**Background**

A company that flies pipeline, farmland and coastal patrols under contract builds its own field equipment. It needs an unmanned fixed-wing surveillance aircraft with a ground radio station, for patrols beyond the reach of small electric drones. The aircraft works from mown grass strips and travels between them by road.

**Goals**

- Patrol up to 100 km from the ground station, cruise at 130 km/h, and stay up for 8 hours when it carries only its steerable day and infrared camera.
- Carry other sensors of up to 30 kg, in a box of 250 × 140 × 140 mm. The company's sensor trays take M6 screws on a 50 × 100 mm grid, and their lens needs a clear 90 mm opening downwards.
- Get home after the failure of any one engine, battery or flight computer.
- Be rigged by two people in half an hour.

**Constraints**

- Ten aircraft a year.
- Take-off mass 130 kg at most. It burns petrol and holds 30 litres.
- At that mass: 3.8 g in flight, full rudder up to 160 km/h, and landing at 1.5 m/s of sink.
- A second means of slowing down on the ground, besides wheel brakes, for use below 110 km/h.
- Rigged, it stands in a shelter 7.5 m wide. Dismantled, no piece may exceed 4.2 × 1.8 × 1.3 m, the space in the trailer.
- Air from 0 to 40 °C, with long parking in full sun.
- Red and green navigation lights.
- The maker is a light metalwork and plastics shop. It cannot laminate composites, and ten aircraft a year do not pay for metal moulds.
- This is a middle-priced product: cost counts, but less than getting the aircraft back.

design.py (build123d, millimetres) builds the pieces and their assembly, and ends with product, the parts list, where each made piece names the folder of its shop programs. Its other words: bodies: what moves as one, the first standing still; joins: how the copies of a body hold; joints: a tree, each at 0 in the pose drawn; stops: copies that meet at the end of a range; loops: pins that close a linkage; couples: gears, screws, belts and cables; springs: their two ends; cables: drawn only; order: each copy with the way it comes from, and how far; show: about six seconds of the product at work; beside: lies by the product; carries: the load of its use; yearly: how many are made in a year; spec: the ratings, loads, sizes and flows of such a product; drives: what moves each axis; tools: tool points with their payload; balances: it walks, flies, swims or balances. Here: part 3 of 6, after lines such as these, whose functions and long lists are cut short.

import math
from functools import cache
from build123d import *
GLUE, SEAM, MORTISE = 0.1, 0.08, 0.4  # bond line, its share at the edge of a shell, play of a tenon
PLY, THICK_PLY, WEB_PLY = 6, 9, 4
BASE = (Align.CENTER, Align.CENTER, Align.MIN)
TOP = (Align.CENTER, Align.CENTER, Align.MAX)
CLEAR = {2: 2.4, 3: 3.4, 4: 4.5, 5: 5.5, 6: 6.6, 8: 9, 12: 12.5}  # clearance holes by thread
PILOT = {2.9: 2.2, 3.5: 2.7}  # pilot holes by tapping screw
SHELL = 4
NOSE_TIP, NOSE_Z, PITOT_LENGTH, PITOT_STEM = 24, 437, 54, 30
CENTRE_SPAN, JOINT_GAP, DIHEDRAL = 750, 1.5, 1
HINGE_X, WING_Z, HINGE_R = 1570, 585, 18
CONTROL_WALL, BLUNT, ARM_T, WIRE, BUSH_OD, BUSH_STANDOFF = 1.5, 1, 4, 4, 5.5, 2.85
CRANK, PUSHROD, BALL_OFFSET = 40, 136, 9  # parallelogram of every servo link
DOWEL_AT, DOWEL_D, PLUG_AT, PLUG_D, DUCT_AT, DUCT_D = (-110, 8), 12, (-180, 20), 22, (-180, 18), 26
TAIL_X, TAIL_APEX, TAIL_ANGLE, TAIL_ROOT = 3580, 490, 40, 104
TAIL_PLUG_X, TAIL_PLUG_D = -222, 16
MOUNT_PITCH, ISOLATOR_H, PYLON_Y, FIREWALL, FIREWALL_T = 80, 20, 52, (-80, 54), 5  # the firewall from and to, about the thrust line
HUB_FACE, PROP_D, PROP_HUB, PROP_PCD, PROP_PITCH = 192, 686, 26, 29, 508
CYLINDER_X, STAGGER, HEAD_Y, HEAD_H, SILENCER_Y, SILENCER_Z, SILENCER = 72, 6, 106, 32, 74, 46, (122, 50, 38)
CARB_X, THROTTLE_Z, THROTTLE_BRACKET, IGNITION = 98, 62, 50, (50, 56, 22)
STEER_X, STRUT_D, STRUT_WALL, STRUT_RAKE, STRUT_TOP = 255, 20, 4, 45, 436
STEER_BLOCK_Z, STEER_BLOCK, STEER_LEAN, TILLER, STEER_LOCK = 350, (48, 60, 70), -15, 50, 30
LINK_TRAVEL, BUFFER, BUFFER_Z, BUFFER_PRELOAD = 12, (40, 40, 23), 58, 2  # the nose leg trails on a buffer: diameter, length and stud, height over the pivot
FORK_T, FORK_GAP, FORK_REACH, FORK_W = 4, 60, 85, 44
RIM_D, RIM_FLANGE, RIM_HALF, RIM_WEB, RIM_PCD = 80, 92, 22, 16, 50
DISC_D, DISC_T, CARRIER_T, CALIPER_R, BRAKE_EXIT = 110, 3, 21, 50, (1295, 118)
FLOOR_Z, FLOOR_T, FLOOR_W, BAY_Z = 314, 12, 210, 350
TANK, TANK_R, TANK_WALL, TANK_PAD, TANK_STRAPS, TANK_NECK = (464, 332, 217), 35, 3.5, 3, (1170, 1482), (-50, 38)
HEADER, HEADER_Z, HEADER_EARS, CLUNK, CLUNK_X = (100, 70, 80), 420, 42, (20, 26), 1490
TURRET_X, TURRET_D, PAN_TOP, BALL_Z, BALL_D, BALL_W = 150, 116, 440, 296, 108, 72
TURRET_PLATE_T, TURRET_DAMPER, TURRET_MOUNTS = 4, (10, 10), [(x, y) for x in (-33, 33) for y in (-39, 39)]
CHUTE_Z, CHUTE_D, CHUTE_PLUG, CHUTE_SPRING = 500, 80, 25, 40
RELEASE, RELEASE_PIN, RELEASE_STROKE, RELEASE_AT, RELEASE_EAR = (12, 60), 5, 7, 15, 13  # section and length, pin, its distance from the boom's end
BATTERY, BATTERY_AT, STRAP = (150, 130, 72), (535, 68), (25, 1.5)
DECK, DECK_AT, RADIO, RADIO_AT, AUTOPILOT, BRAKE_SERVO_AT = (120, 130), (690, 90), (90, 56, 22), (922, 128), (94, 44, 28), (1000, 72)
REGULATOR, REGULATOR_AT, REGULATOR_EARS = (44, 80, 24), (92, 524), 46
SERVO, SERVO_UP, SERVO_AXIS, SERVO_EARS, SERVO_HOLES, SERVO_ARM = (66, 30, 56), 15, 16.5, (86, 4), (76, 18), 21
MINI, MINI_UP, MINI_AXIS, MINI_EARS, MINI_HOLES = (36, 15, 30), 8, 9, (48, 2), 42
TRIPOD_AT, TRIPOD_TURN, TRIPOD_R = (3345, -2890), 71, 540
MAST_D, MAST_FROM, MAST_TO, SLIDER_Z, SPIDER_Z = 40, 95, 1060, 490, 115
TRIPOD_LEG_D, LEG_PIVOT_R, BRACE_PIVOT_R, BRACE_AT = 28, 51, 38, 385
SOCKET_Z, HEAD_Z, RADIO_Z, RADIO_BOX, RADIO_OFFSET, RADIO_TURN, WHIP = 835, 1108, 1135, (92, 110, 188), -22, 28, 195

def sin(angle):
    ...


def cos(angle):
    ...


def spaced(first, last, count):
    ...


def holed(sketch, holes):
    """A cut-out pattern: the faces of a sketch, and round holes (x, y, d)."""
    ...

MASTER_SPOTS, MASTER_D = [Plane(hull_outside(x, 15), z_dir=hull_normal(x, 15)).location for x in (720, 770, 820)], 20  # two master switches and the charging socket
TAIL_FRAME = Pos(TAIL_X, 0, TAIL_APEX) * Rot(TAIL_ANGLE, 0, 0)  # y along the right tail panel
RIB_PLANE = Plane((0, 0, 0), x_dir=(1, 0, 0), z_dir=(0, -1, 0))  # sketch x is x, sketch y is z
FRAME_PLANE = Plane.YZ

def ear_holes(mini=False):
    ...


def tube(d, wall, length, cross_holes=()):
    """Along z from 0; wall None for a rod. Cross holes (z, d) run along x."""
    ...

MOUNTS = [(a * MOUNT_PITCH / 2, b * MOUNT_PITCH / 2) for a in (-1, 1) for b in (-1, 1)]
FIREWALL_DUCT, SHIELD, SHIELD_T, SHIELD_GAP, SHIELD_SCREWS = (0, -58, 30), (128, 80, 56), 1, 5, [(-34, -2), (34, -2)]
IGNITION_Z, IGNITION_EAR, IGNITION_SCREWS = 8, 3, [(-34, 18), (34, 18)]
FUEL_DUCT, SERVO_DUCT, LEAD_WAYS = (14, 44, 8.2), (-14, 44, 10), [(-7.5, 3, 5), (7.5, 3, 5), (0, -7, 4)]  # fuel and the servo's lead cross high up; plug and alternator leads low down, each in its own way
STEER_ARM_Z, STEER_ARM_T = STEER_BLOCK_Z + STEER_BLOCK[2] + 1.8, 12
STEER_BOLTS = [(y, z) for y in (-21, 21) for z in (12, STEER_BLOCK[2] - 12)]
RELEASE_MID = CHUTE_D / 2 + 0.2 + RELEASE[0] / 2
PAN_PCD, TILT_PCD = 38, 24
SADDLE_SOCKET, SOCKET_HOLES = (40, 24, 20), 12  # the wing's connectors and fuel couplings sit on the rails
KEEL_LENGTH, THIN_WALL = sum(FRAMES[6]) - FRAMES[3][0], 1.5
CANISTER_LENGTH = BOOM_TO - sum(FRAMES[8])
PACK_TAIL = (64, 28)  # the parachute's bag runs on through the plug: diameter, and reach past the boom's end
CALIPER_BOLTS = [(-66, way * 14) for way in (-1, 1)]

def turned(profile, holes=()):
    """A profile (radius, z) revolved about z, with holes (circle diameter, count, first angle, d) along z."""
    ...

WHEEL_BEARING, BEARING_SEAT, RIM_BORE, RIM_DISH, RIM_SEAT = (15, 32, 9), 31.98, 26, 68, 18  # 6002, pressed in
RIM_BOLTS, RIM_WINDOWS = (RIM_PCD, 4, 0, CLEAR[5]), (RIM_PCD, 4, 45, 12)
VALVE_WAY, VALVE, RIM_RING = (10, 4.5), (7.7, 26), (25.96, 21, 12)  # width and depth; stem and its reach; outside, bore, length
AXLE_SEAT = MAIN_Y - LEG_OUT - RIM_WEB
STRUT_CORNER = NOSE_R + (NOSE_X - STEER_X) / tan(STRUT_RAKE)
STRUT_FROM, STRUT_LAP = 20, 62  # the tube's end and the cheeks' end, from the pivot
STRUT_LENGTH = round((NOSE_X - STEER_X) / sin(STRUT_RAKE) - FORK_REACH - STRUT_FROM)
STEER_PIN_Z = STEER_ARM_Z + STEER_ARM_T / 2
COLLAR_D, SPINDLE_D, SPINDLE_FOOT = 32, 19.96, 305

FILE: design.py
KNUCKLE, LINK_GAP, LINK_CHEEK_T, LINK_SLEEVE, LINK_BUSH = (24, 20), 20.3, 5, (11.97, 8.2), (12, 14, 20)
PAD, PAD_X = (44, 6), KNUCKLE[0] / 2 + BUFFER[1] - BUFFER_PRELOAD
LINK_STOP = Vector(-(KNUCKLE[0] + LINK_SLEEVE[0]) / 2, 26)  # rests on the knuckle's post, and lands on its ledge at full travel
STEER_BUSH, STEER_TAP = (20, 23, 16.5, 30, 1.5), 20  # bore, outside, length, flange, its thickness
SPINDLE = [(SPINDLE_D / 2 - 1, STRUT_TOP), (SPINDLE_D / 2, STRUT_TOP - 1), (SPINDLE_D / 2, STEER_BLOCK_Z - STEER_BUSH[4]), (COLLAR_D / 2, STEER_BLOCK_Z - STEER_BUSH[4])]
SPINDLE_PIN = Pos(0, 0, STEER_PIN_Z) * Rot(0, 0, STEER_LEAN) * Rot(90, 0, 0)


def make_spindle():
    """Journal, thrust shoulder and cross hole are machined in one piece."""
    with BuildPart() as spindle:
        add(turned([(0, STRUT_TOP), *SPINDLE, (COLLAR_D / 2, SPINDLE_FOOT), (0, SPINDLE_FOOT)]))
        with Locations(SPINDLE_PIN):
            Hole(2.55)
    return spindle.part


def make_knuckle():
    """About the pivot of the trailing leg."""
    half, top = KNUCKLE[0] / 2, SPINDLE_FOOT - STRUT_CORNER
    landed = LINK_STOP.rotate(Axis.Z, LINK_TRAVEL)
    ledge = (landed.X - 5, landed.Y - LINK_SLEEVE[0] / 2)
    with BuildPart() as knuckle:
        with BuildSketch(RIB_PLANE):
            Polygon((half, 0), (half, top), (-half, top), (-half, ledge[1]), ledge, (ledge[0], ledge[1] - 8), (-10, -10), align=None)
            Circle(16)
            Circle(LINK_BUSH[1] / 2, mode=Mode.SUBTRACT)
        extrude(amount=KNUCKLE[1] / 2, both=True)
        with Locations(Pos(0, 0, BUFFER_Z) * Rot(0, 90, 0)):
            Hole(4)
    return knuckle.part


def make_link_cheek():
    """Welded to each side of the leg's tube; its horn carries the buffer's pad."""
    back, top = PAD_X + PAD[1], BUFFER_Z + PAD[0] / 2 - 4
    lap = [Vector(STRUT_LAP, way * 8).rotate(Axis.Z, STRUT_RAKE - 90) for way in (-1, 1)]
    with BuildPart() as cheek:
        with BuildSketch(RIB_PLANE):
            Polygon((-10, -9), *lap, (back + 16, 12), (back + 7, top), (back, top), (back, 20), (8, 20), LINK_STOP + Vector(3, 9), LINK_STOP - Vector(9, 4), align=None)
            Circle(14)
            with Locations(LINK_STOP):
                Circle(11)
            add(holed(None, [(0, 0, LINK_SLEEVE[1]), (LINK_STOP.X, LINK_STOP.Y, LINK_SLEEVE[1])]), mode=Mode.SUBTRACT)
        extrude(amount=LINK_CHEEK_T / 2, both=True)
    return cheek.part


def make_link_pad():
    with BuildPart() as pad:
        with BuildSketch(FRAME_PLANE):
            RectangleRounded(PAD[0], PAD[0], 8)
        extrude(amount=PAD[1])
    return pad.part


def make_link_sleeve():
    """Clamped between the cheeks: one is the pivot, one the stop."""
    d, bore = LINK_SLEEVE
    return tube(d, (d - bore) / 2, LINK_GAP)


def make_nose_leg():
    return tube(STRUT_D, STRUT_WALL, STRUT_LENGTH)


CROWN_T, FORK_EYE, FORK_TAPER, GUARD_SCREW = 5, 14, 60, 34


def make_fork_crown():
    with BuildPart() as crown:
        with BuildSketch():
            Rectangle(FORK_W, FORK_GAP)
            Circle(STRUT_D / 2 + 0.1, mode=Mode.SUBTRACT)
        extrude(amount=CROWN_T)
    return crown.part


def make_fork_cheek():
    """The axle is the y axis; z runs up the leg."""
    side = [(FORK_EYE, 0), (FORK_W / 2, FORK_TAPER), (FORK_W / 2, FORK_REACH + CROWN_T)]
    with BuildPart() as cheek:
        with BuildSketch(RIB_PLANE):
            Polygon(*side, *((-x, z) for x, z in side[::-1]), align=None)
            Circle(FORK_EYE)
            add(holed(None, [(0, 0, CLEAR[6]), (0, GUARD_SCREW, 4)]), mode=Mode.SUBTRACT)
        extrude(amount=FORK_T / 2, both=True)
    return cheek.part


GUARD_WALL, GUARD_R, GUARD_SWEEP = 2, 84, (17, 100)


def make_mudguard():
    """In the fork's frame. Its cheeks lie on the fork's, clear the heads of the axle screws and have screws of their own."""
    half = FORK_GAP / 2 + FORK_T + 0.05
    first, last = ((GUARD_R * sin(a), GUARD_R * cos(a)) for a in GUARD_SWEEP)
    middle = (GUARD_R * sin(sum(GUARD_SWEEP) / 2), GUARD_R * cos(sum(GUARD_SWEEP) / 2))
    with BuildPart() as guard:
        with BuildSketch(Plane.XZ):
            with BuildLine():
                ThreePointArc(first, middle, last)
                Polyline(last, (0, -12), (-12, 0), (-12, GUARD_SCREW + 10), first)
            make_face()
            Circle(12)
            add(holed(None, [(0, 0, 11), (0, GUARD_SCREW, CLEAR[4])]), mode=Mode.SUBTRACT)
        extrude(amount=half + GUARD_WALL, both=True)
        with Locations(Rot(90, 0, 0)):
            Cylinder(GUARD_R - GUARD_WALL, 2 * half, mode=Mode.SUBTRACT)
    return guard.part


def steering_block_outline():
    with BuildSketch() as outline:
        Rectangle(*STEER_BLOCK[:2])
        chamfer(outline.vertices().group_by(Axis.X)[-1], 14)
    return outline.sketch


STEER_HOLES = [Pos(-STEER_BLOCK[0] / 2, y, z) * Rot(0, -90, 0) for y, z in STEER_BOLTS]


def make_steering_block():
    with BuildPart() as block:
        extrude(steering_block_outline(), amount=STEER_BLOCK[2])
        Hole(STEER_BUSH[1] / 2)
        with Locations(*STEER_HOLES):
            Hole(3, STEER_TAP)
    return block.part


STEER_HUB = 32
STEER_PIN = Pos(0, -STEER_HUB / 2, STEER_ARM_T / 2) * Rot(90, 0, 0)


def make_steering_arm():
    with BuildPart() as arm:
        with BuildSketch():
            RectangleRounded(STEER_HUB, STEER_HUB, 6)
            with Locations((0, TILLER / 2)):
                SlotCenterToCenter(TILLER, 16, rotation=90)
            add(holed(None, [(0, 0, STEER_BUSH[0]), (0, TILLER, 4)]), mode=Mode.SUBTRACT)
        extrude(amount=STEER_ARM_T)
        with Locations(STEER_PIN):
            Hole(2.5, STEER_HUB + 6)
            Hole(CLEAR[5] / 2, STEER_HUB / 2)
    return arm.part


# ---------------------------------------------------------------- Propeller fittings

HUB_D, PROP_WASHER_T, PROP_PILOT = 48, 4, 10
PROP_BOLTS = (PROP_PCD, 6, 0, CLEAR[5])
SPINNER_LENGTH, SPINNER_SEAT, SPINNER_RECESS, SPINNER_TIP = 68, 40, (40, 7), 12


def make_prop_washer():
    return turned([(PROP_PILOT / 2 + 0.1, 0), (HUB_D / 2, 0), (HUB_D / 2, PROP_WASHER_T), (PROP_PILOT / 2 + 0.1, PROP_WASHER_T)], [PROP_BOLTS])


SPINNER_GRIP, SPINNER_ARC = 14, 95


def make_spinner():
    with BuildPart() as spinner:
        with BuildSketch(Plane.XZ):
            with BuildLine():
                Polyline((SPINNER_TIP / 2, SPINNER_LENGTH), (4.5, SPINNER_LENGTH), (4.5, SPINNER_SEAT), (CLEAR[5] / 2, SPINNER_SEAT), (CLEAR[5] / 2, SPINNER_RECESS[1]),
                         (SPINNER_RECESS[0] / 2, SPINNER_RECESS[1]), (SPINNER_RECESS[0] / 2, 0), (HUB_D / 2, 0), (HUB_D / 2, SPINNER_GRIP))
                RadiusArc((HUB_D / 2, SPINNER_GRIP), (SPINNER_TIP / 2, SPINNER_LENGTH), -SPINNER_ARC)
            make_face()
        revolve(axis=Axis.Z)
    return spinner.part


# ---------------------------------------------------------------- Camera turret

PAN_MOTOR, TILT_MOTOR, TILT_BEARING, CAMERA = (50, 20, 13), (40, 12, 7), (12, 21, 5), (44, 38, 46)
YOKE_TOP, YOKE_WALL, YOKE_ARM = PAN_TOP - PAN_MOTOR[1] - BALL_Z, 2.5, (BALL_W / 2 + 1, 13)  # from the tilt axis
TILT_SEAT = 21.03  # reamed for a 6801
BALL_SCREWS, LENSES, LENS_END, PANE = [(30, -27), (30, 27)], [(-13, 20), (13, 20)], 43, (23, 1)
PIN_SCREWS, STATOR_DUCT = [(-11, 0), (11, 0)], (34, 16, 8)


def make_turret_plate():
    """It hangs on four dampers with the turret below it, and comes out with the turret through the belly."""
    holes = [(0, 0, 13), STATOR_DUCT, *((0, way * PAN_PCD / 2, CLEAR[3]) for way in (-1, 1)), *((*at, CLEAR[3]) for at in TURRET_MOUNTS)]
    with BuildPart() as plate:
        with BuildSketch():
            Circle(TURRET_D / 2)
            add(holed(None, holes), mode=Mode.SUBTRACT)
        extrude(amount=TURRET_PLATE_T)
    return plate.part


def make_yoke():
    skirt = BALL_D / 2 + 3
    with BuildPart() as yoke:
        with BuildSketch(Plane.XZ):
            with Locations((0, skirt)):
                SlotCenterToCenter(2 * skirt, 54, rotation=90)
        extrude(amount=TURRET_D / 2, both=True)
        Box(TURRET_D, 2 * YOKE_ARM[0], 4 * YOKE_TOP, mode=Mode.SUBTRACT)
        with Locations(*[(0, way * (sum(YOKE_ARM) + 10), skirt) for way in (-1, 1)]):
            Box(TURRET_D, 20, 2 * skirt, align=TOP, mode=Mode.SUBTRACT)
        Cylinder(TURRET_D / 2 - 1, 2 * (skirt + 12), mode=Mode.INTERSECT)
        with Locations((0, 0, skirt)):
            Cylinder(TURRET_D / 2, YOKE_TOP - skirt, align=BASE)
        with Locations((0, 0, skirt + 12)):
            Cylinder(TURRET_D / 2 - YOKE_WALL, YOKE_TOP - skirt - 16, align=BASE, mode=Mode.SUBTRACT)
        with BuildPart(mode=Mode.SUBTRACT):
            Cylinder(TURRET_D / 2 - YOKE_WALL, 2 * (skirt + 12))
            Box(TURRET_D, 2 * YOKE_ARM[0], 4 * YOKE_TOP, mode=Mode.INTERSECT)
        extrude(holed(None, [(0, 0, 13), *((way * PAN_PCD / 2, 0, CLEAR[3]) for way in (-1, 1))]), amount=2 * YOKE_TOP, mode=Mode.SUBTRACT)
        extrude(holed(None, [(*at, 7) for at in TURRET_MOUNTS]), amount=2 * YOKE_TOP, mode=Mode.SUBTRACT)  # for the dampers' screws and their driver
        with Locations(*[Pos(way * TILT_PCD / 2, sum(YOKE_ARM), 0) * Rot(-90, 0, 0) for way in (-1, 1)]):
            CounterBoreHole(CLEAR[3] / 2, 3.2, YOKE_ARM[1] - 4, YOKE_ARM[1] + 1)
        with Locations(Pos(0, -sum(YOKE_ARM), 0) * Rot(90, 0, 0)):
            Hole(TILT_BEARING[0] / 2 + 0.1, YOKE_ARM[1] + 1)
            with Locations(*PIN_SCREWS):
                Hole(PILOT[2.9] / 2, YOKE_ARM[1] + 1)
        with Locations(*[(0, way * (YOKE_ARM[0] + 9), 0) for way in (-1, 1)]):
            Cylinder(2.5, skirt + 14, align=BASE, mode=Mode.SUBTRACT)  # cable ways
        with Locations(Pos(0, YOKE_ARM[0], 0) * Rot(90, 0, 0)):
            Hole(3.5, 11.5)
    return yoke.part


def ball_half():
    """z is the tilt axis, and the lenses look along -x. The halves close on a bead of non-setting sealant."""
    with BuildPart() as half:
        Sphere(BALL_D / 2)
        Box(BALL_D, BALL_D, BALL_W / 2, align=BASE, mode=Mode.INTERSECT)
        with BuildPart(mode=Mode.SUBTRACT):
            Sphere(BALL_D / 2 - YOKE_WALL)
            Box(BALL_D, BALL_D, BALL_W - 2 * YOKE_WALL, mode=Mode.INTERSECT)
        with Locations((0, 0, CAMERA[1] / 2)):
            Cylinder(TILT_MOTOR[0] / 2 + 3.5, (BALL_W - CAMERA[1]) / 2, align=BASE)
        with BuildPart():
            with Locations(*BALL_SCREWS):
                Cylinder(5, BALL_W / 2 - 1, align=BASE)
            with Locations((6 - LENS_END, 0, 0)):
                Box(20, 56, 15, align=(Align.MAX, Align.CENTER, Align.MIN))
            Sphere(BALL_D / 2 - 1, mode=Mode.INTERSECT)
        for y, d in LENSES:  # the ports key the camera by its lenses, and each has a groove for its window
            with Locations(Pos(-30, y, 0) * Rot(0, -90, 0)):
                Cylinder(d / 2 + 0.1, 30, align=BASE, mode=Mode.SUBTRACT)
            with Locations(Pos(-LENS_END - 0.5, y, 0) * Rot(0, -90, 0)):
                Cylinder(PANE[0] / 2 + GLUE, PANE[1] + 2 * GLUE, align=BASE, mode=Mode.SUBTRACT)
    return half.part


def make_ball_motor_half():
    with BuildPart() as half:
        add(ball_half())
        with Locations((0, 0, BALL_W / 2)):
            CounterBoreHole(TILT_MOTOR[2] / 2, TILT_MOTOR[0] / 2 + 0.8, TILT_MOTOR[1] - 1, BALL_W / 2)
        with Locations(*[Pos(0, way * TILT_PCD / 2, CAMERA[1] / 2) * Rot(180, 0, 0) for way in (-1, 1)]):
            CounterBoreHole(CLEAR[3] / 2, 3.2, 3.2, 8)
        with Locations(*[Pos(*at) * Rot(180, 0, 0) for at in BALL_SCREWS]):
            Hole(PILOT[2.9] / 2, 14)
    return half.part


def make_ball_bearing_half():
    with BuildPart() as half:
        add(ball_half())
        with Locations((0, 0, BALL_W / 2)):
            Hole(TILT_SEAT / 2, BALL_W / 2)
        with Locations(*[(*at, BALL_W / 2) for at in BALL_SCREWS]):
            CounterBoreHole(1.6, 3.2, BALL_W / 2 - 4, BALL_W)
    return half.part


TILT_PIN, PIN_DUCT = (11.98, 19.5, 30, 2, 7), Pos(0, 0, -4) * Rot(-90, 0, 0)  # shank, its length, head, its height, bore; where the cable comes in


def make_tilt_pin():
    shank, length, head, high, bore = TILT_PIN
    with BuildPart() as pin:
        add(turned([(bore / 2, -length), (shank / 2 - 0.4, -length), (shank / 2, 0.4 - length), (shank / 2, 0), (head / 2, 0), (head / 2, high), (bore / 2, high)]))
        with Locations(*PIN_SCREWS):
            Hole(1.6)
        with Locations(PIN_DUCT):
            Cylinder(2.5, shank, align=BASE, mode=Mode.SUBTRACT)
    return pin.part


# ---------------------------------------------------------------- Tripod and ground radio

FOOT_R, LEG_OVERHANG, CHEEK, COLLAR_BORE, TRIPOD_WALL = 16.5, 14, 5, MAST_D + 0.4, 1.5
TRIPOD_SLOPE = math.degrees(math.atan2(SLIDER_Z - FOOT_R, TRIPOD_R - LEG_PIVOT_R))
TRIPOD_LEG = round(math.hypot(SLIDER_Z - FOOT_R, TRIPOD_R - LEG_PIVOT_R)) + LEG_OVERHANG
BRACE_END = Vector(LEG_PIVOT_R + BRACE_AT * cos(TRIPOD_SLOPE), 0, SLIDER_Z - BRACE_AT * sin(TRIPOD_SLOPE))
BRACE_RUN, BRACE = BRACE_END - Vector(BRACE_PIVOT_R, 0, SPIDER_Z), (16, 4)
PIVOT_PLAY, KNOB_BOSS, KNOB_NUT, KNOB_Z, SPIDER_D, SLIDER_ENDS = 0.2, 42, 28.5, 1000, 52, (-22, 56)
CLEVIS = TRIPOD_LEG_D / 2 + PIVOT_PLAY
MAST_STOP = Pos(0, 0, SLIDER_Z + SLIDER_ENDS[0] - 4.25) * Rot(0, 0, 30) * Rot(0, 90, 0)  # a bolt that the open slider rests on
BALLAST_R, BALLAST_D = 44, 14  # eye for a 15 kg sandbag: distance from the mast's axis, hole


def make_mast():
    with BuildPart() as mast:
        add(tube(MAST_D, TRIPOD_WALL, MAST_TO - MAST_FROM))
        with Locations(Pos(MAST_D / 2, 0, SPIDER_Z - MAST_FROM) * Rot(0, 90, 0)):
            Hole(PILOT[3.5] / 2, 5)
        with Locations(Pos(0, 0, -MAST_FROM) * MAST_STOP):
            Hole(2.55)
    return mast.part


def make_tripod_leg():
    return tube(TRIPOD_LEG_D, TRIPOD_WALL, TRIPOD_LEG, [(LEG_OVERHANG, CLEAR[6]), (LEG_OVERHANG + BRACE_AT, CLEAR[6])])


def make_brace():
    with BuildPart() as brace:
        with BuildSketch(RIB_PLANE):
            with Locations((BRACE_RUN.length / 2, 0)):
                SlotCenterToCenter(BRACE_RUN.length, BRACE[0])
            add(holed(None, [(0, 0, CLEAR[6]), (BRACE_RUN.length, 0, CLEAR[6])]), mode=Mode.SUBTRACT)
        extrude(amount=BRACE[1] / 2, both=True)
    return brace.part


def knob_boss(place):
    with BuildPart() as boss:
        with Locations(place * Rot(0, 90, 0)):
            Cylinder(12, KNOB_BOSS, align=BASE)
    return boss.part


def knob_pocket(place):
    """The knob's hole, and the slot that an M8 nut drops into."""
    with BuildPart() as pocket:
        with Locations(place * Rot(0, 90, 0)):
            Cylinder(CLEAR[8] / 2, KNOB_BOSS, align=BASE)
        with Locations(place * Pos(KNOB_NUT - 0.2, 0, -7.6)):
            Box(7, 13.2, 20, align=(Align.MIN, Align.CENTER, Align.MIN))
    return pocket.part


SLIDER_KNOB = Rot(0, 0, 180) * Pos(0, 0, 42)


def make_slider():
    with BuildPart() as slider:
        with Locations((0, 0, SLIDER_ENDS[0])):
            Cylinder(MAST_D / 2 + 8, -2 * SLIDER_ENDS[0], align=BASE)
            Cylinder(MAST_D / 2 + 5, SLIDER_ENDS[1] - SLIDER_ENDS[0], align=BASE)
        for turn in (0, 120, 240):
            for offset in (CLEVIS, -CLEVIS - CHEEK):
                with BuildSketch(Plane(Rot(0, 0, turn) * RIB_PLANE.location).offset(offset)):
                    with Locations(((LEG_PIVOT_R + 20) / 2, 0)):
                        SlotCenterToCenter(LEG_PIVOT_R - 20, 30)
                    add(holed(None, [(LEG_PIVOT_R, 0, CLEAR[6])]), mode=Mode.SUBTRACT)
                extrude(amount=CHEEK)
        with BuildSketch(Plane(Rot(0, 0, 60) * RIB_PLANE.location)):  # the ballast's eye, between two legs
            with Locations(((BALLAST_R + 20) / 2, 0)):
                SlotCenterToCenter(BALLAST_R - 20, 30)
            add(holed(None, [(BALLAST_R, 0, BALLAST_D)]), mode=Mode.SUBTRACT)
        extrude(amount=CHEEK / 2, both=True)
        add(knob_boss(SLIDER_KNOB))
        Hole(COLLAR_BORE / 2)
        add(knob_pocket(SLIDER_KNOB), mode=Mode.SUBTRACT)
    return slider.part


def make_spider():
    with BuildPart() as spider:
        Cylinder(SPIDER_D / 2, 48)
        for turn in (0, 120, 240):
            with BuildSketch(Plane(Rot(0, 0, turn) * RIB_PLANE.location).offset(TRIPOD_LEG_D / 2)):
                with Locations(((BRACE_PIVOT_R + 20) / 2, 0)):
                    SlotCenterToCenter(BRACE_PIVOT_R - 20, 22)
                add(holed(None, [(BRACE_PIVOT_R, 0, CLEAR[6])]), mode=Mode.SUBTRACT)
            extrude(amount=-PLY)
        with Locations((0, 0, MAST_FROM - SPIDER_Z)):
            Cylinder(COLLAR_BORE / 2, 60, align=BASE, mode=Mode.SUBTRACT)
        with Locations(Rot(0, 0, 60) * Pos(SPIDER_D / 2, 0, 0) * Rot(0, 90, 0)):
            CounterBoreHole(2, 4, 2, 8)
    return spider.part


HEAD_SCREWS, HEAD_PLATE, HEAD_PLATE_T = [(-8, -14), (-8, 14)], (-36, 108, 54), 6
HEAD_KNOB = Pos(0, 0, KNOB_Z - SOCKET_Z)


def make_mast_head():
    high = HEAD_Z - SOCKET_Z
    with BuildPart() as head:
        add(turned([(COLLAR_BORE / 2 + 1, 0), (27, 0), (31, 12), (31, 95), (27, 110), (27, high - 60), (31, high - 50), (31, high), (0, high),
                    (0, MAST_TO - SOCKET_Z), (COLLAR_BORE / 2, MAST_TO - SOCKET_Z), (COLLAR_BORE / 2, 1)]))
        add(knob_boss(HEAD_KNOB))
        Cylinder(COLLAR_BORE / 2, MAST_TO - SOCKET_Z, align=BASE, mode=Mode.SUBTRACT)
        add(knob_pocket(HEAD_KNOB), mode=Mode.SUBTRACT)
        with Locations(*[(*at, high) for at in HEAD_SCREWS]):
            Hole(PILOT[3.5] / 2, 14)
    return head.part


def make_head_plate():
    first, last, width = HEAD_PLATE
    with BuildPart() as plate:
        with BuildSketch():
            with Locations(((first + last) / 2, 0)):
                RectangleRounded(last - first, width, 14)
            with Locations((last - 36, 0)):
                SlotOverall(44, 10, mode=Mode.SUBTRACT)
            add(holed(None, [(*at, 4) for at in HEAD_SCREWS]), mode=Mode.SUBTRACT)
        extrude(amount=HEAD_PLATE_T)
    return plate.part


BRACKET_T, BRACKET_R, BRACKET_W, BRACKET_TOE, BRACKET_H = 3, 4, 44, -30, 95
RADIO_BACK = RADIO_OFFSET + RADIO_BOX[0] / 2
BRACKET_SCREWS = [(-14, 75), (14, 75)]


def make_radio_bracket():
    with BuildPart() as bracket:
        with BuildSketch(RIB_PLANE):
            with Locations((RADIO_BACK + BRACKET_T, 0)):
                RectangleRounded(400, 400, BRACKET_R + BRACKET_T, align=(Align.MAX, Align.MIN))
            with Locations((RADIO_BACK, BRACKET_T)):
                RectangleRounded(400, 400, BRACKET_R, align=(Align.MAX, Align.MIN), mode=Mode.SUBTRACT)
            with Locations((BRACKET_TOE, 0)):
                Rectangle(100, BRACKET_H, align=(Align.MIN, Align.MIN), mode=Mode.INTERSECT)
        extrude(amount=BRACKET_W / 2, both=True)
        with Locations(*HEAD_SCREWS, *[Pos(RADIO_BACK, y, z) * Rot(0, 90, 0) for y, z in BRACKET_SCREWS]):
            Cylinder(2, 4 * BRACKET_T, mode=Mode.SUBTRACT)
    return bracket.part


LID, BOX_WALL, BOX_CORNER, LID_BOSS = 24, 5, 14, 15

GASKET_T, GASKET_SEAT, LID_LIP = 2, 1.4, 1.5  # foam, squeezed 30% when the lip lands
LID_SCREWS = [(a * (RADIO_BOX[1] / 2 - 11), RADIO_BOX[2] / 2 + b * (RADIO_BOX[2] / 2 - 11)) for a in (-1, 1) for b in (-1, 1)]
BOX_PORTS = [  # place, with z outward, and hole: aerial, vent, cable gland
    (Pos(RADIO_BACK - 28, -24, RADIO_BOX[2]), 10.2), (Pos(RADIO_BACK - 30, -RADIO_BOX[1] / 2, 132) * Rot(90, 0, 0), 20.2), (Pos(RADIO_BACK - 50, -32, 0) * Rot(180, 0, 0), 12.2)]


def radio_case(first, last, rounded):
    """A tray of the radio box between two x, with its closed end at the rounded one."""
    with BuildPart() as case:
        for inset, mode in ((0, Mode.ADD), (BOX_WALL, Mode.SUBTRACT)):
            with BuildPart(mode=mode) as body:
                with BuildSketch(FRAME_PLANE.offset(first + inset * (rounded == 0))):
                    with Locations((0, RADIO_BOX[2] / 2)):
                        RectangleRounded(RADIO_BOX[1] - 2 * inset, RADIO_BOX[2] - 2 * inset, BOX_CORNER - inset)
                extrude(amount=last - first - inset)
                fillet(body.faces().sort_by(Axis.X)[rounded].edges(), 7 - inset)
        with BuildSketch(FRAME_PLANE.offset(first + 3 * (rounded == 0))):
            with Locations(*LID_SCREWS):
                Circle(LID_BOSS / 2)
        extrude(amount=last - first - 3)
    return case.part


def make_radio_box():
    seam = RADIO_BACK - RADIO_BOX[0] + LID
    with BuildPart() as box:
        add(radio_case(seam, RADIO_BACK, -1))
        with Locations(*[Pos(seam, y, z) * Rot(0, -90, 0) for y, z in LID_SCREWS]):
            Hole(PILOT[3.5] / 2, 14)
        with Locations(*[Pos(RADIO_BACK, y, z + HEAD_Z + HEAD_PLATE_T - RADIO_Z) * Rot(0, 90, 0) for y, z in BRACKET_SCREWS]):
            Cylinder(5, 13, align=TOP)
            Hole(PILOT[3.5] / 2, 12)
        for place, d in BOX_PORTS:
            with Locations(place):
                Hole(d / 2, 2 * BOX_WALL)
    return box.part


def box_outline(inset):
    with BuildSketch() as outline:
        with Locations((0, RADIO_BOX[2] / 2)):
            RectangleRounded(RADIO_BOX[1] - 2 * inset, RADIO_BOX[2] - 2 * inset, BOX_CORNER - inset)
    return outline.sketch


def make_lid_gasket():
    """It runs round the screws too."""
    with BuildPart() as gasket:
        with BuildSketch(FRAME_PLANE):
            add(box_outline(LID_LIP + 0.2))
            add(box_outline(BOX_WALL), mode=Mode.SUBTRACT)
            with Locations(*LID_SCREWS):
                Circle(LID_BOSS / 2)
                Circle(2, mode=Mode.SUBTRACT)
        extrude(amount=-GASKET_T)
    return gasket.part


def make_radio_lid():
    front = RADIO_BACK - RADIO_BOX[0]
    with BuildPart() as lid:
        add(radio_case(front, front + LID, 0))
        with Locations(*[Pos(front, y, z) * Rot(0, -90, 0) for y, z in LID_SCREWS]):
            CounterBoreHole(2, 3.7, LID - 5, LID)
        with BuildSketch(FRAME_PLANE.offset(front + LID)):
            add(box_outline(LID_LIP))
        extrude(amount=-GASKET_SEAT, mode=Mode.SUBTRACT)
    return lid.part


# ---------------------------------------------------------------- Standard parts

KEY = {2: 1.5, 3: 2.5, 4: 3, 5: 4, 6: 5, 8: 6}
CAP_HEAD = {2: 3.8, 3: 5.5, 4: 7, 5: 8.5, 6: 10, 8: 13}
BUTTON_HEAD = {4: (7.6, 2.2), 5: (9.5, 2.75), 6: (10.5, 3.3)}
PAN_HEAD = {2.9: (5.5, 2.4), 3.5: (6.6, 2.9)}
NUT = {3: (5.5, 2.4, 4), 4: (7, 3.2, 5), 5: (8, 4.7, 6.2), 6: (10, 5.2, 7), 8: (13, 6.8, 9.2), 12: (18, 10.8, 14.4)}  # across flats, thread, over the insert
WASHER = {3: (3.2, 7, 0.5), 6: (6.4, 12, 1.6), 8: (8.4, 16, 1.6)}


def socket_screw(head, d, length, key, socket):
    top = max(z for _, z in head)
    with BuildPart() as screw:
        add(turned([(0, -length), (0.4 * d, -length), (d / 2, 0.1 * d - length), *head, (0, top)]))
        with BuildSketch(Plane.XY.offset(top)):
            RegularPolygon(key / 2, 6, major_radius=False)
        extrude(amount=-socket, mode=Mode.SUBTRACT)
    return screw.part


def cap_screw(d, length):
    r = CAP_HEAD[d] / 2
    return socket_screw([(d / 2, 0), (r, 0), (r, 0.9 * d), (0.9 * r, d)], d, length, KEY[d], 0.55 * d)


def button_screw(d, length):
    r, high = BUTTON_HEAD[d][0] / 2, BUTTON_HEAD[d][1]
    return socket_screw([(d / 2, 0), (r, 0), (r, 0.15 * high), (0.9 * r, 0.4 * high), (0.7 * r, 0.75 * high), (0.45 * r, high)], d, length, 0.63 * d, 0.6 * high)


def countersunk_screw(d, length):
    return socket_screw([(d / 2, -0.62 * d), (1.12 * d, 0)], d, length, 0.67 * d, 0.44 * d)


def tapping_screw(d, length):
    r, high = PAN_HEAD[d][0] / 2, PAN_HEAD[d][1]
    with BuildPart() as screw:
        add(turned([(0, -length), (0.1 * d, -length), (d / 2, 0.8 * d - length), (d / 2, 0), (r, 0), (r, 0.58 * high), (0.66 * r, high), (0, high)]))
        with Locations((0, 0, high), Pos(0, 0, high) * Rot(0, 0, 90)):
            Box(r, 0.2 * d, 0.55 * high, align=TOP, mode=Mode.SUBTRACT)
    return screw.part


def nut(d, locking=True):
    flats, thread, high = NUT[d]
    with BuildPart() as body:
        with BuildSketch():
            RegularPolygon(flats / 2, 6, major_radius=False)
        extrude(amount=thread)
        if locking:
            Cylinder(0.46 * flats, high, align=BASE)
        Hole(d / 2)
    return body.part


def washer(d):
    bore, outside, thickness = WASHER[d]
    return tube(outside, (outside - bore) / 2, thickness)


def bearing_ring(size, inner):
    bore, outside, width = size
    between = bore + 0.32 * (outside - bore)
    return tube(between, (between - bore) / 2, width) if inner else tube(outside, (outside - between) / 2 - 0.3, width)


HINGE_BUSH, BUSH_OVERSIZE = (WIRE, BUSH_OD, 6, 9.5, 0.75), 0.04  # plastic bushes come oversize, for an H7 seat


def flanged_bush(bore, outside, length, flange, thickness):
    outside += BUSH_OVERSIZE
    return turned([(bore / 2 + 0.02, thickness - length), (outside / 2, thickness - length), (outside / 2, 0), (flange / 2, 0), (flange / 2, thickness), (bore / 2 + 0.02, thickness)])


def stepped(*steps, bore=0):
    """Round steps (diameter, from, to) along z."""
    return turned([(bore / 2, steps[0][1]), *((d / 2, z) for d, first, last in steps for z in (first, last)), (bore / 2, steps[-1][2])])


def rounded_box(size, radius):
    with BuildPart() as box:
        with BuildSketch():
            RectangleRounded(*size[:2], radius)
        extrude(amount=size[2])
    return box.part


def servo_case(mini=False):
    """The ears' underside is z = 0, the output's axis z."""
    size, up, axis, ears = (MINI, MINI_UP, MINI_AXIS, MINI_EARS) if mini else (SERVO, SERVO_UP, SERVO_AXIS, SERVO_EARS)
    with BuildPart() as case:
        with Locations((axis - size[0] / 2, 0, up - size[2])):
            add(rounded_box(size, 2))
        with BuildSketch():
            with Locations((axis - size[0] / 2, 0)):
                RectangleRounded(ears[0], size[1], 2)
            with Locations(*ear_holes(mini)):
                Circle(1.2 if mini else 2.2, mode=Mode.SUBTRACT)
        extrude(amount=ears[1])
        with Locations((0, 0, up)):
            Hole(2.55 if mini else 4.05, 5)
    return case.part


def servo_output():
    """Splined shaft with its clamped arm, along x."""
    with BuildPart() as output:
        add(stepped((8, SERVO_UP - 4.9, SERVO_UP + 0.5), (14, SERVO_UP + 0.5, SERVO_ARM + ARM_T / 2), (7, SERVO_ARM + ARM_T / 2, SERVO_ARM + 4)))
        with BuildSketch(Plane.XY.offset(SERVO_ARM - ARM_T / 2)):
            with Locations((CRANK / 2, 0)):
                SlotCenterToCenter(CRANK, 12)
            with Locations((CRANK, 0)):
                Circle(2.05, mode=Mode.SUBTRACT)
        extrude(amount=ARM_T)
    return output.part


def clutch_output():
    """The arm sits on a slip clutch; the servo's encoder reads the arm, so that it finds its place again."""
    with BuildPart() as output:
        add(servo_output())
        add(stepped((36, SERVO_UP + 0.5, SERVO_ARM - ARM_T / 2)))
    return output.part


def mini_output():
    return stepped((5, MINI_UP - 4.9, MINI_UP + 5))


def pin_release():
    """It slides in from aft with its pin drawn back; its ears lie on the end frame."""
    size, length = RELEASE
    with BuildPart() as case:
        with Locations((0, 0, RELEASE_MID)):
            Box(length, size, size, align=(Align.MAX, Align.CENTER, Align.CENTER))
        with BuildSketch(FRAME_PLANE):
            with Locations((0, RELEASE_MID - 1)):
                SlotCenterToCenter(2 * RELEASE_EAR, 8)
                with Locations((-RELEASE_EAR, 0), (RELEASE_EAR, 0)):
                    Circle(CLEAR[3] / 2, mode=Mode.SUBTRACT)
        extrude(amount=2)
        with Locations((-RELEASE_AT, 0, RELEASE_MID + size / 2 - 0.5)):
            Hole(RELEASE_PIN / 2 + 0.03, size)
    return case.part


def release_pin():
    tip = RELEASE_MID - RELEASE[0] / 2 - RELEASE_STROKE + 1
    return stepped((RELEASE_PIN, tip, tip + RELEASE[0] - 1.5))


BALL_R, LINK_REACH, LINK_THREAD, STUD = 4.5, 24, 12, 11
ROD_LENGTH = 108


def link_body():
    """Ball link M4: the ball's centre is the origin, the rod comes from +x."""
    with BuildPart() as body:
        Cylinder(7, 5.6)
        with Locations(Pos(5, 0, 0) * Rot(0, 90, 0)):
            Cylinder(3.5, LINK_REACH - 5, align=BASE)
        with Locations(Pos(LINK_REACH, 0, 0) * Rot(0, 90, 0)):
            Hole(2, LINK_THREAD)
        Sphere(BALL_R + 0.05, mode=Mode.SUBTRACT)
    return body.part


def link_stud():
    seat = BALL_OFFSET - ARM_T / 2
    with BuildPart() as stud:
        Sphere(BALL_R)
        add(stepped((4, -seat - STUD, -seat), (7.5, -seat, 2.5 - seat), (4.5, 2.5 - seat, -2)))
    return stud.part


def tyre(radius, width):
    def section(inset):
        with BuildSketch() as face:
            with Locations(((radius + RIM_FLANGE / 2) / 2, 0)):
                RectangleRounded(radius - RIM_FLANGE / 2 - 2 * inset, width - 2 * inset, (radius - RIM_FLANGE / 2) / 2 - 1 - inset)
        return face.sketch
    with BuildPart() as body:
        with BuildSketch(Plane.XZ):
            add(section(0))
            with Locations((RIM_D / 2 - 1, 0)):
                Rectangle(RIM_FLANGE / 2 - RIM_D / 2 + 9, 2 * RIM_SEAT, align=(Align.MIN, Align.CENTER))
            add(section(6), mode=Mode.SUBTRACT)
            with Locations(*[(radius, z) for z in (-8, 0, 8)]):
                Rectangle(5, 2, mode=Mode.SUBTRACT)
        revolve(axis=Axis.Z)
        with Locations(Rot(0, 0, RIM_WINDOWS[2]) * Pos(RIM_PCD / 2, 0, 0)):
            with Locations((0, 0, -VALVE[0] / 2 - 0.2)):
                Cylinder(VALVE[0] / 2 + 0.2, VALVE[1] + VALVE[0] / 2, align=BASE)
            with Locations(Rot(0, 90, 0)):
                Cylinder(VALVE[0] / 2, (RIM_D - RIM_PCD) / 2 + 1, align=BASE)
    return body.part


DISC_FROM = AXLE_SEAT - CARRIER_T - DISC_T
LEVER_AT, LEVER = (-76, 0, 10), 34
HOUSING_SEAT = Pos(LEVER_AT[0] - 8.7, -62, LEVER_AT[2] - LEVER) * Rot(90, 0, 0)  # over the lever's tip


@cache
def caliper_body():
    """z runs out along the axle from the leg's face. Its arm takes the cable's housing in an adjuster."""
    with BuildPart() as body:
        with Locations((-57, 0, 0)):
            add(rounded_box((38, 44, 21.5), 5))
        with Locations((-68, -34, 7)):
            Box(12, 32, 10)
        with Locations((-76, -46, -9)):
            Box(28, 8, 42)
        with Locations(HOUSING_SEAT):
            Cylinder(4.5, 14, align=TOP)
            Hole(2.1, 22)
        with Locations((0, 0, DISC_FROM - 0.3)):
            Cylinder(DISC_D / 2 + 1.5, DISC_T + 0.6, align=BASE, mode=Mode.SUBTRACT)
        with Locations(*[Pos(*at) * Rot(180, 0, 0) for at in CALIPER_BOLTS]):
            Hole(3, 13)
        with Locations(Pos(LEVER_AT) * Rot(0, -90, 0)):
            Hole(3.05, 6)
    return body.part


def caliper_lever():
    """It turns about z."""
    with BuildPart() as lever:
        add(stepped((6, -5.9, 7.2)))
        with BuildSketch(Plane.XY.offset(7.2)):
            with Locations((-LEVER / 2, 0)):
                SlotCenterToCenter(LEVER, 11)
        extrude(amount=3)
    return lever.part


CYLINDERS = [(CYLINDER_X - way * STAGGER, way) for way in (-1, 1)]
SILENCER_BOLTS, BOSS_DEPTH, CRANK_NOSE = (-19, 19), 20, 170
ALONG_X = Rot(0, 90, 0)
THROTTLE_SERVO = Pos(THROTTLE_BRACKET - MINI_EARS[1], 0, THROTTLE_Z) * FRAME_PLANE.location


def engine_case():
    """120 cm3 flat twin, inverted: crankcase, finned barrels, carburettor, servo bracket and alternator."""
    with BuildPart() as case:
        with BuildSketch(FRAME_PLANE):
            for turn in (45, -45):
                SlotCenterToCenter(MOUNT_PITCH * math.sqrt(2), 18, rotation=turn)
        extrude(amount=6)
        with Locations(ALONG_X):
            add(turned([(0, 0), (30, 0), (33, 30), (33, 122), (22, 146), (22, 152), (34, 152), (34, CRANK_NOSE), (10.1, CRANK_NOSE), (10.1, 40), (0, 40)]))
        with Locations(*[Pos(0, y, z) * ALONG_X for y, z in MOUNTS]):
            Cylinder(8, BOSS_DEPTH + 2, align=BASE)
            Cylinder(3, BOSS_DEPTH, align=BASE, mode=Mode.SUBTRACT)
        for x, way in CYLINDERS:
            with Locations(Pos(x, 0, 0) * Rot(-90 * way, 0, 0)):
                add(stepped((60, 22, 44), (52, 44, HEAD_Y)))
                with Locations(*[(0, 0, HEAD_Y - 6 - 7 * k) for k in range(8)]):
                    add(rounded_box((76, 76, 2.5), 24))
            with Locations((x, way * SILENCER_Y, 20)):
                add(rounded_box((52, 26, SILENCER_Z - 20), 6))
                with Locations(*[(offset, 0, SILENCER_Z - 20) for offset in SILENCER_BOLTS]):
                    Hole(2.5, 14)
        with Locations((CARB_X, 0, 26)):
            add(rounded_box((32, 32, 52), 5))
            add(stepped((28, 52, 60), (36, 60, 64)))
        with Locations((CARB_X, 0, 90)):
            Hole(11, 50)
        with Locations(Pos(CARB_X - 16, 0, THROTTLE_Z) * Rot(0, -90, 0)):
            Hole(2.5, 31)
        with BuildSketch(FRAME_PLANE.offset(THROTTLE_BRACKET)):
            with Locations((MINI_AXIS - MINI[0] / 2, THROTTLE_Z)):
                RectangleRounded(MINI_EARS[0] + 4, MINI[1] + 10, 3)
                Rectangle(MINI[0] + 0.5, MINI[1] + 0.5, mode=Mode.SUBTRACT)
            with Locations((0, 41)):
                Rectangle(24, 22)
            with Locations(*[(y, THROTTLE_Z) for y, _ in ear_holes(True)]):
                Circle(1, mode=Mode.SUBTRACT)
        extrude(amount=4)
    return case.part


def engine_head():
    with BuildPart() as head:
        add(turned([(0, 0), (39, 0), (40, 12), (36, 24), (26, HEAD_H), (0, HEAD_H)]))
        with Locations(*[(0, y, 9) for y in (-27, -18, 18, 27)], *[(x, y, 9) for x in (-35, 35) for y in (-9, 0, 9)]):
            Box(44, 4, HEAD_H, align=BASE, mode=Mode.SUBTRACT)
        add(stepped((9, 9, HEAD_H + 12)))
    return head.part


def engine_crank():
    """Along z, with the propeller hub."""
    top = HUB_FACE + PROP_HUB + PROP_WASHER_T
    with BuildPart() as crank:
        add(stepped((20, 40.1, CRANK_NOSE + 1), (HUB_D, CRANK_NOSE + 1, HUB_FACE), (PROP_PILOT, HUB_FACE, top)))
        with Locations((0, 0, HUB_FACE)):
            with PolarLocations(PROP_PCD / 2, PROP_BOLTS[1]):
                Hole(2.5, 13)
        with Locations((0, 0, top)):
            Hole(2.5, 13)
    return crank.part


def throttle_shaft():
    """In the throttle servo's frame: coupling, shaft and butterfly at idle."""
    middle = CARB_X - THROTTLE_BRACKET + MINI_EARS[1]
    with BuildPart() as shaft:
        add(stepped((10, MINI_UP + 1, MINI_UP + 11), (4.9, MINI_UP + 11, middle + 14)))
        with Locations(Pos(0, 0, middle) * Rot(0, 0, 8) * Rot(90, 0, 0)):
            Cylinder(10.6, 1)
        with Locations(Pos(0, 0, MINI_UP + 1) * Rot(180, 0, 0)):
            Hole(2.5, 4)
    return shaft.part


STACK, STACK_BEND = (-42, 20, 130), (40, 30)  # place, diameter, top of its straight run; radius and angle of its tip


def silencer():
    with BuildPart() as box:
        with Locations((5, 0, 0)):
            Box(*SILENCER, align=BASE)
        fillet(box.edges().filter_by(Axis.X), 6)
        with Locations((STACK[0], 0, SILENCER[2] - 1)):
            Cylinder(STACK[1] / 2, STACK[2] - SILENCER[2] + 1, align=BASE)
        with Locations((STACK[0], 0, 5)):
            Cylinder(STACK[1] / 2 - 1, STACK[2], align=BASE, mode=Mode.SUBTRACT)
        with BuildSketch(Plane.XY.offset(STACK[2])):
            with Locations((STACK[0], 0)):
                Circle(STACK[1] / 2)
                Circle(STACK[1] / 2 - 1, mode=Mode.SUBTRACT)
        revolve(axis=Axis((STACK[0] - STACK_BEND[0], 0, STACK[2]), (0, -1, 0)), revolution_arc=STACK_BEND[1])
        with Locations(*[(x, 0, 0) for x in SILENCER_BOLTS]):
            Hole(CLEAR[5] / 2)
    return box.part


BLADE = [(16, 30, 22, 35), (50, 42, 14, 42), (100, 54, 9, None), (160, 58, 7, None), (225, 52, 5, None), (290, 38, 3.2, None), (PROP_D / 2, 16, 1.6, None)]  # radius, chord, thickness, angle


def propeller():
    """27 x 20 pusher, left-handed: turning about +z, it drives the air toward +z. The blades lie along x."""
    def section(radius, chord, thickness, angle):
        angle = angle or math.degrees(math.atan(PROP_PITCH / (math.tau * radius)))
        return Plane((radius, 0, PROP_HUB / 2), x_dir=(0, cos(angle), -sin(angle)), z_dir=(1, 0, 0)) * Wire.make_ellipse(chord / 2, thickness / 2)
    blade = Solid.make_loft([section(*row) for row in BLADE])
    with BuildPart() as prop:
        with PolarLocations(0, 2):
            add(blade)
        Cylinder(HUB_D / 2 + 1, 3 * PROP_HUB, mode=Mode.SUBTRACT)
        Cylinder(HUB_D / 2 + 2, PROP_HUB, align=BASE)
        Hole(PROP_PILOT / 2 + 0.02)
        with PolarLocations(PROP_PCD / 2, PROP_BOLTS[1]):
            Hole(CLEAR[5] / 2)
    return prop.part


ISOLATOR_STUD = 18


def isolator():
    return stepped((6, -ISOLATOR_H - ISOLATOR_STUD, -ISOLATOR_H), (25, -ISOLATOR_H, 0), (6, 0, ISOLATOR_STUD))


def ignition_module():
    with BuildPart() as module:
        add(boxed(IGNITION, 3))
        with BuildSketch():
            with Locations((IGNITION_SCREWS[0][1] - IGNITION_Z, 0)):
                SlotCenterToCenter(2 * IGNITION_SCREWS[1][0], 11, rotation=90)
            with Locations(*[(z - IGNITION_Z, y) for y, z in IGNITION_SCREWS]):
                Circle(CLEAR[4] / 2, mode=Mode.SUBTRACT)
        extrude(amount=IGNITION_EAR)
    return module.part


def grommet(hole, bore, panel, flange):
    return stepped((flange, -2, 0), (hole, 0, panel), (flange, panel, panel + 2), bore=bore)


def lead_grommet():
    """It grips each lead apart from the others."""
    with BuildPart() as body:
        add(grommet(FIREWALL_DUCT[2], 0, FIREWALL_T, 34))
        for y, z, d in LEAD_WAYS:
            with Locations((-z, y)):
                Hole(d / 2)
    return body.part


SHUT_OFF, SHUT_OFF_STEM, NIPPLE = (18, 30), 9, 8  # the coil's diameter and length


def shut_off_valve():
    """Its outlet is the bulkhead fitting, and stands on z = 0."""
    d, length = SHUT_OFF
    return stepped((5, -length - NIPPLE, -length), (d, -length, 0), (8, 0, SHUT_OFF_STEM), (5, SHUT_OFF_STEM, SHUT_OFF_STEM + NIPPLE), bore=3)


def eye_bolt():
    """M8, with a ring of 36 by 20."""
    with BuildPart() as bolt:
        add(turned([(0, -13), (3.2, -13), (4, -12.2), (4, 0), (10, 0), (10, 2.7), (2.2, 6), (0, 6)]))
        with Locations(Pos(0, 0, 18.2) * Rot(90, 0, 0)):
            Torus(14, 4)
    return bolt.part


def gimbal_motor(size, circle, rotor):
    """The stator's face is z = 0, the rotor's z = -height."""
    d, high, bore = size
    with BuildPart() as half:
        add(stepped((d, -high, -high / 2 - 0.1), (bore + 4, -high / 2 - 0.1, -1.1), bore=bore) if rotor else stepped((d, -high / 2, 0), bore=bore))
        if not rotor:
            with Locations((0, 0, -1)):
                Cylinder(bore / 2 + 2.05, high, align=TOP, mode=Mode.SUBTRACT)
        with Locations(*[Pos(way * circle / 2, 0, -high) * Rot(180, 0, 0) if rotor else Pos(0, way * circle / 2, 0) for way in (-1, 1)]):
            Hole(1.5, 5)
    return half.part


def camera_block():
    with BuildPart() as block:
        Box(CAMERA[0], CAMERA[2], CAMERA[1])
        for y, d in LENSES:
            with Locations(Pos(0, y, 0) * Rot(0, -90, 0)):
                Cylinder(d / 2, LENS_END, align=BASE)
    return block.part


def strap(corners, radius):
    """A closed loop of webbing round convex corners (x, y), about the xy plane."""
    with BuildPart() as loop:
        with BuildSketch():
            for reach, mode in ((STRAP[1], Mode.ADD), (0, Mode.SUBTRACT)):
                with BuildSketch(mode=mode) as outline:
                    Polygon(*corners, align=None)
                    for corner, r in zip(corners, radius):
                        if r:
                            fillet(outline.vertices().sort_by_distance((*corner, 0))[0], r)
                    if reach:
                        offset(amount=reach)
        extrude(amount=STRAP[0] / 2, both=True)
    return loop.part


TANK_Z = FLOOR_Z + FLOOR_T + TANK_PAD


def tank_strap():
    half, low = TANK[1] / 2, Vector(TANK[1] / 2 - TANK_R - FLOOR_W / 2, TANK_Z + TANK_R - FLOOR_Z)
    rise = math.atan2(low.Y, low.X) - math.asin(TANK_R / low.length)
    side = [(FLOOR_W / 2, FLOOR_Z), (half, FLOOR_Z + (half - FLOOR_W / 2) * math.tan(rise)), (half, TANK_Z + TANK[2])]
    return strap([*side, *((-y, z) for y, z in side[::-1])], [0, TANK_R, TANK_R, TANK_R, TANK_R, 0])


def battery_strap():
    half = BATTERY[0] / 2
    return strap([(-half, -THICK_PLY), (half, -THICK_PLY), (half, BATTERY[2]), (-half, BATTERY[2])], [0] * 4)


def boxed(size, sockets):
    """An electronics case with a row of sockets on its -x end."""
    with BuildPart() as case:
        add(rounded_box(size, 5))
        with Locations(*[(-size[0] / 2, y, size[2] / 2) for y in spaced(10 - size[1] / 2, size[1] / 2 - 10, sockets)]):
            Box(8, 8, 6, mode=Mode.SUBTRACT)
    return case.part


def toggle_switch():
    with BuildPart() as switch:
        add(stepped((6, -SHELL - 0.1, 5), (3, 5, 14.7)))
        with Locations((0, 0, -SHELL - 0.1)):
            Box(13, 8, 10, align=TOP)
    return switch.part


def navigation_light():
    with BuildPart() as light:
        with BuildSketch():
            SlotOverall(56, 20)
        extrude(amount=14)
        fillet(light.faces().sort_by(Axis.Z)[-1].edges(), 9)
        Cylinder(3, 10, align=TOP)
    return light.part


def tail_camera():
    with BuildPart() as camera:
        add(stepped((8, -10, 0), (16, 0, 10)))
        with Locations(Pos(0, 0, 18) * ALONG_X):
            Cylinder(10, 46)
    return camera.part


STAR_KNOB_D = 40  # diameter over the lobes
STAR_KNOB_H = 26  # height
STAR_KNOB_HUB = 14  # hub diameter
STAR_KNOB_HUB_H = 13  # hub's face to the lobes' underside
STAR_KNOB_THREAD = 8  # thread diameter
STAR_KNOB_PITCH = 1.25  # thread pitch
STAR_KNOB_INSERT = 9  # diameter of the steel moulded in
STAR_KNOB_STUD = 25  # stud length below the hub (0: threaded bush)
STAR_KNOB_BORE = 14  # thread depth of the bush (in a knob with a stud: depth of its anchor)


def make_star_knob_knob():
    with BuildPart() as knob:
        with BuildSketch(Plane.XY.offset(STAR_KNOB_HUB_H)) as star:
            Circle(STAR_KNOB_D / 2)
            with PolarLocations(STAR_KNOB_D * 0.56, 7):
                Circle(STAR_KNOB_D * 0.15, mode=Mode.SUBTRACT)
            fillet(star.vertices(), STAR_KNOB_D * 0.06)
        extrude(amount=STAR_KNOB_H - STAR_KNOB_HUB_H)
        with Locations((0, 0, STAR_KNOB_H - STAR_KNOB_D * 0.9)):
            Sphere(STAR_KNOB_D * 0.9, mode=Mode.INTERSECT)  # domed top
        fillet(knob.faces().sort_by(Axis.Z)[-1].edges(), STAR_KNOB_D * 0.03)
        Cylinder(STAR_KNOB_HUB / 2, STAR_KNOB_HUB_H, align=(Align.CENTER, Align.CENTER, Align.MIN))
        Cylinder(STAR_KNOB_INSERT / 2, STAR_KNOB_BORE + 1, align=(Align.CENTER, Align.CENTER, Align.MIN), mode=Mode.SUBTRACT)
    return knob.part


def make_star_knob_insert():
    with BuildPart() as insert:
        Cylinder(STAR_KNOB_INSERT / 2, STAR_KNOB_BORE + 1, align=(Align.CENTER, Align.CENTER, Align.MIN))
        if STAR_KNOB_STUD:
            Cylinder(STAR_KNOB_THREAD / 2, STAR_KNOB_STUD, align=(Align.CENTER, Align.CENTER, Align.MAX))
            chamfer(insert.edges().sort_by(Axis.Z)[0], STAR_KNOB_PITCH * 0.6)
        else:
            Cylinder(STAR_KNOB_THREAD / 2, STAR_KNOB_BORE, align=(Align.CENTER, Align.CENTER, Align.MIN), mode=Mode.SUBTRACT)
    return insert.part


def rubber_foot():
    with BuildPart() as foot:
        Sphere(FOOT_R)
        Cylinder(FOOT_R, 36, align=TOP)
        Cylinder(TRIPOD_LEG_D / 2 - 0.4, 40, align=TOP, mode=Mode.SUBTRACT)
    return foot.part


def whip(stem, base, length):
    return turned([(0, -10), (stem / 2, -10), (stem / 2, 0), (base / 2, 0), (base / 2, 0.3 * length), (0.3 * base, 0.5 * length), (0.2 * base, length), (0, length)])


def wing_socket():
    return turned([(8.1, 0), (PLUG_D / 2, 0), (PLUG_D / 2, PLY), (13, PLY), (13, 20), (0, 20), (0, 13), (8.1, 13)])


def plug_cap():
    return turned([(4.5, 0), (8, 0), (8, 20), (5, 24), (0, 24), (0, 12), (4.5, 12)])


def fuel_stopper():
    """With the level probe; its rubber sleeve is drawn as it is expanded."""
    return stepped((10, 12 - TANK[2], -12), (TANK_NECK[1] + 1, -12, 0), (52, 0, 8), (22, 8, 20))


def header_tank():
    """Its ears are x = 0. It is filled first, and bleeds from its top into the main tank through a non-return valve; both engines draw from its bottom."""
    with BuildPart() as header:
        Box(*HEADER, align=(Align.MIN, Align.CENTER, Align.CENTER))
        fillet(header.edges().filter_by(Axis.X), 12)
        with BuildSketch(FRAME_PLANE):
            SlotCenterToCenter(2 * HEADER_EARS, 14)
            add(holed(None, [(way * HEADER_EARS, 0, CLEAR[4]) for way in (-1, 1)]), mode=Mode.SUBTRACT)
        extrude(amount=3)
        with Locations(Pos(HEADER[0], *HEADER_PORTS["bleed"]) * ALONG_X):
            Cylinder(6, 30, align=TOP)
        with Locations(*[Pos(HEADER[0], y, z) * ALONG_X for y, z in HEADER_PORTS.values()]):
            Cylinder(2.5, 10, align=BASE)
    return header.part


HEADER_PORTS = {"bleed": (0, 43), "feed": (-14, 14), "fill": (20, 0), "left": (-18, -32), "right": (18, -32)}


def saddle_socket(bore):
    """It lies on z = 0 and opens toward +x."""
    with BuildPart() as body:
        add(rounded_box(SADDLE_SOCKET, 2))
        with Locations((-SOCKET_HOLES, 0), (SOCKET_HOLES, 0)):
            Hole(CLEAR[4] / 2)
        with Locations(Pos(SADDLE_SOCKET[0] / 2, 0, SADDLE_SOCKET[2] / 2) * ALONG_X):
            Hole(bore / 2, 4)
    return body.part


def saddle_plug(bore):
    return stepped((bore, -4, 0), (bore + 3, 0, 24), (9, 24, 32))


def regulator():
    with BuildPart() as case:
        add(boxed(REGULATOR, 3))
        with BuildSketch():
            SlotCenterToCenter(2 * REGULATOR_EARS, 11, rotation=90)
            add(holed(None, [(0, way * REGULATOR_EARS, CLEAR[4]) for way in (-1, 1)]), mode=Mode.SUBTRACT)
        extrude(amount=3)
    return case.part


NIPPLES, STATIC_REACH, STATIC_STEM = (-12, 0, 12), 14, 7.5  # pitot, left static and right static


def autopilot():
    with BuildPart() as case:
        add(boxed(AUTOPILOT, 3))
        with Locations(*[Pos(AUTOPILOT[0] / 2, y, AUTOPILOT[2] / 2) * ALONG_X for y in NIPPLES]):
            Cylinder(1.5, 7, align=BASE)
    return case.part


def pitot_tube():
    with BuildPart() as probe:
        add(stepped((8, -PITOT_STEM, 14), (5, 14, PITOT_LENGTH)))
        with Locations((0, 0, PITOT_LENGTH)):
            Hole(1, PITOT_LENGTH)
        with Locations((0, 0, -PITOT_STEM)):
            Cylinder(1.5, 6, align=TOP)
    return probe.part


def master_switch():
    with BuildPart() as switch:
        add(stepped((MASTER_D, -40, 0), (26, 0, 3), (12, 3, 8)))
        with Locations((0, 0, 8)):
            Box(20, 3, 14, align=BASE)
    return switch.part


def slip_ring():
    """Its flange shares the stator's screws, and its lead ends in a keyed plug."""
    with BuildPart() as capsule:
        add(stepped((12.5, -24, 0), (14, 0, 16)))
        with BuildSketch():
            SlotCenterToCenter(PAN_PCD, 9, rotation=90)
            add(holed(None, [(0, way * PAN_PCD / 2, CLEAR[3]) for way in (-1, 1)]), mode=Mode.SUBTRACT)
        extrude(amount=2.5)
    return capsule.part


def turret_damper():
    d, high = TURRET_DAMPER
    with BuildPart() as damper:
        add(stepped((d, 0, high), (3, high, high + 12)))
        Cylinder(1.5, 5, align=BASE, mode=Mode.SUBTRACT)
    return damper.part


def spring_rod():
    return stepped((4, -ROD_LENGTH, 24 - ROD_LENGTH), (18, 24 - ROD_LENGTH, -24), (4, -24, 0))


def tail_socket_body():
    return turned([(5.6, 0), (TAIL_PLUG_D / 2, 0), (TAIL_PLUG_D / 2, 17.5), (0, 17.5), (0, 10), (5.6, 10)])


def parachute_pack():
    """780 cm3."""
    shoulder = CANISTER_LENGTH - CHUTE_SPRING - CHUTE_PLUG
    return stepped((CHUTE_D - 2 * THIN_WALL - 1, 0, shoulder), (PACK_TAIL[0], shoulder, shoulder + CHUTE_PLUG + PACK_TAIL[1]))


def dome(d, high, stem, reach):
    return turned([(0, -reach), (stem / 2, -reach), (stem / 2, 0), (d / 2, 0), (d / 2, high / 2), (0.4 * d, high), (0, high)])


def threaded_rod(d, length):
    return turned([(0, -length), (0.4 * d, -length), (d / 2, 0.1 * d - length), (d / 2, 0), (0, 0)])


# ---------------------------------------------------------------- Where each copy goes, how it gets there, and what holds it
# Screws in tapped holes and plain nuts are set with thread locker

PLACES, BODIES, JOINS, ORDER, JOINTS, LOOPS, DRIVES, COUPLES, STOPS, SPRINGS = {}, {"airframe": []}, [], [], [], [], [], [], [], []
UP, DOWN, AFT, FORE, OUT, IN = (0, 0, 1), (0, 0, -1), (1, 0, 0), (-1, 0, 0), (0, 1, 0), (0, -1, 0)
OVER, ABOUT, SPANWISE, INWARD = Rot(180, 0, 0), Rot(0, 0, 180), Rot(-90, 0, 0), Rot(90, 0, 0)
TURNED_FOR_LEFT = {**dict.fromkeys(["Top cap", "Bottom cap", "Spar web", "Aft web", "Rear spar", "Tail rear spar", "Sleeve", "Sleeve wedge", "Joiner", "Nose stiffener", "Panel stiffener"], ABOUT), "Tail tip": OVER}
CENTRE = Pos(HINGE_X, 0, WING_Z + HINGE_R)
WING_JOINT = CENTRE * Pos(0, CENTRE_SPAN + JOINT_GAP, 0)
WING_PANEL, TAIL_PLANE = WING_JOINT * Rot(DIHEDRAL, 0, 0), TAIL_FRAME * Pos(0, TAIL_ROOT, 0)


def rounded(vector, digits=3):
    return [round(v, digits) + 0 for v in vector]


def turned_by(place, way):
    return (place * Pos(way)).position - place.position
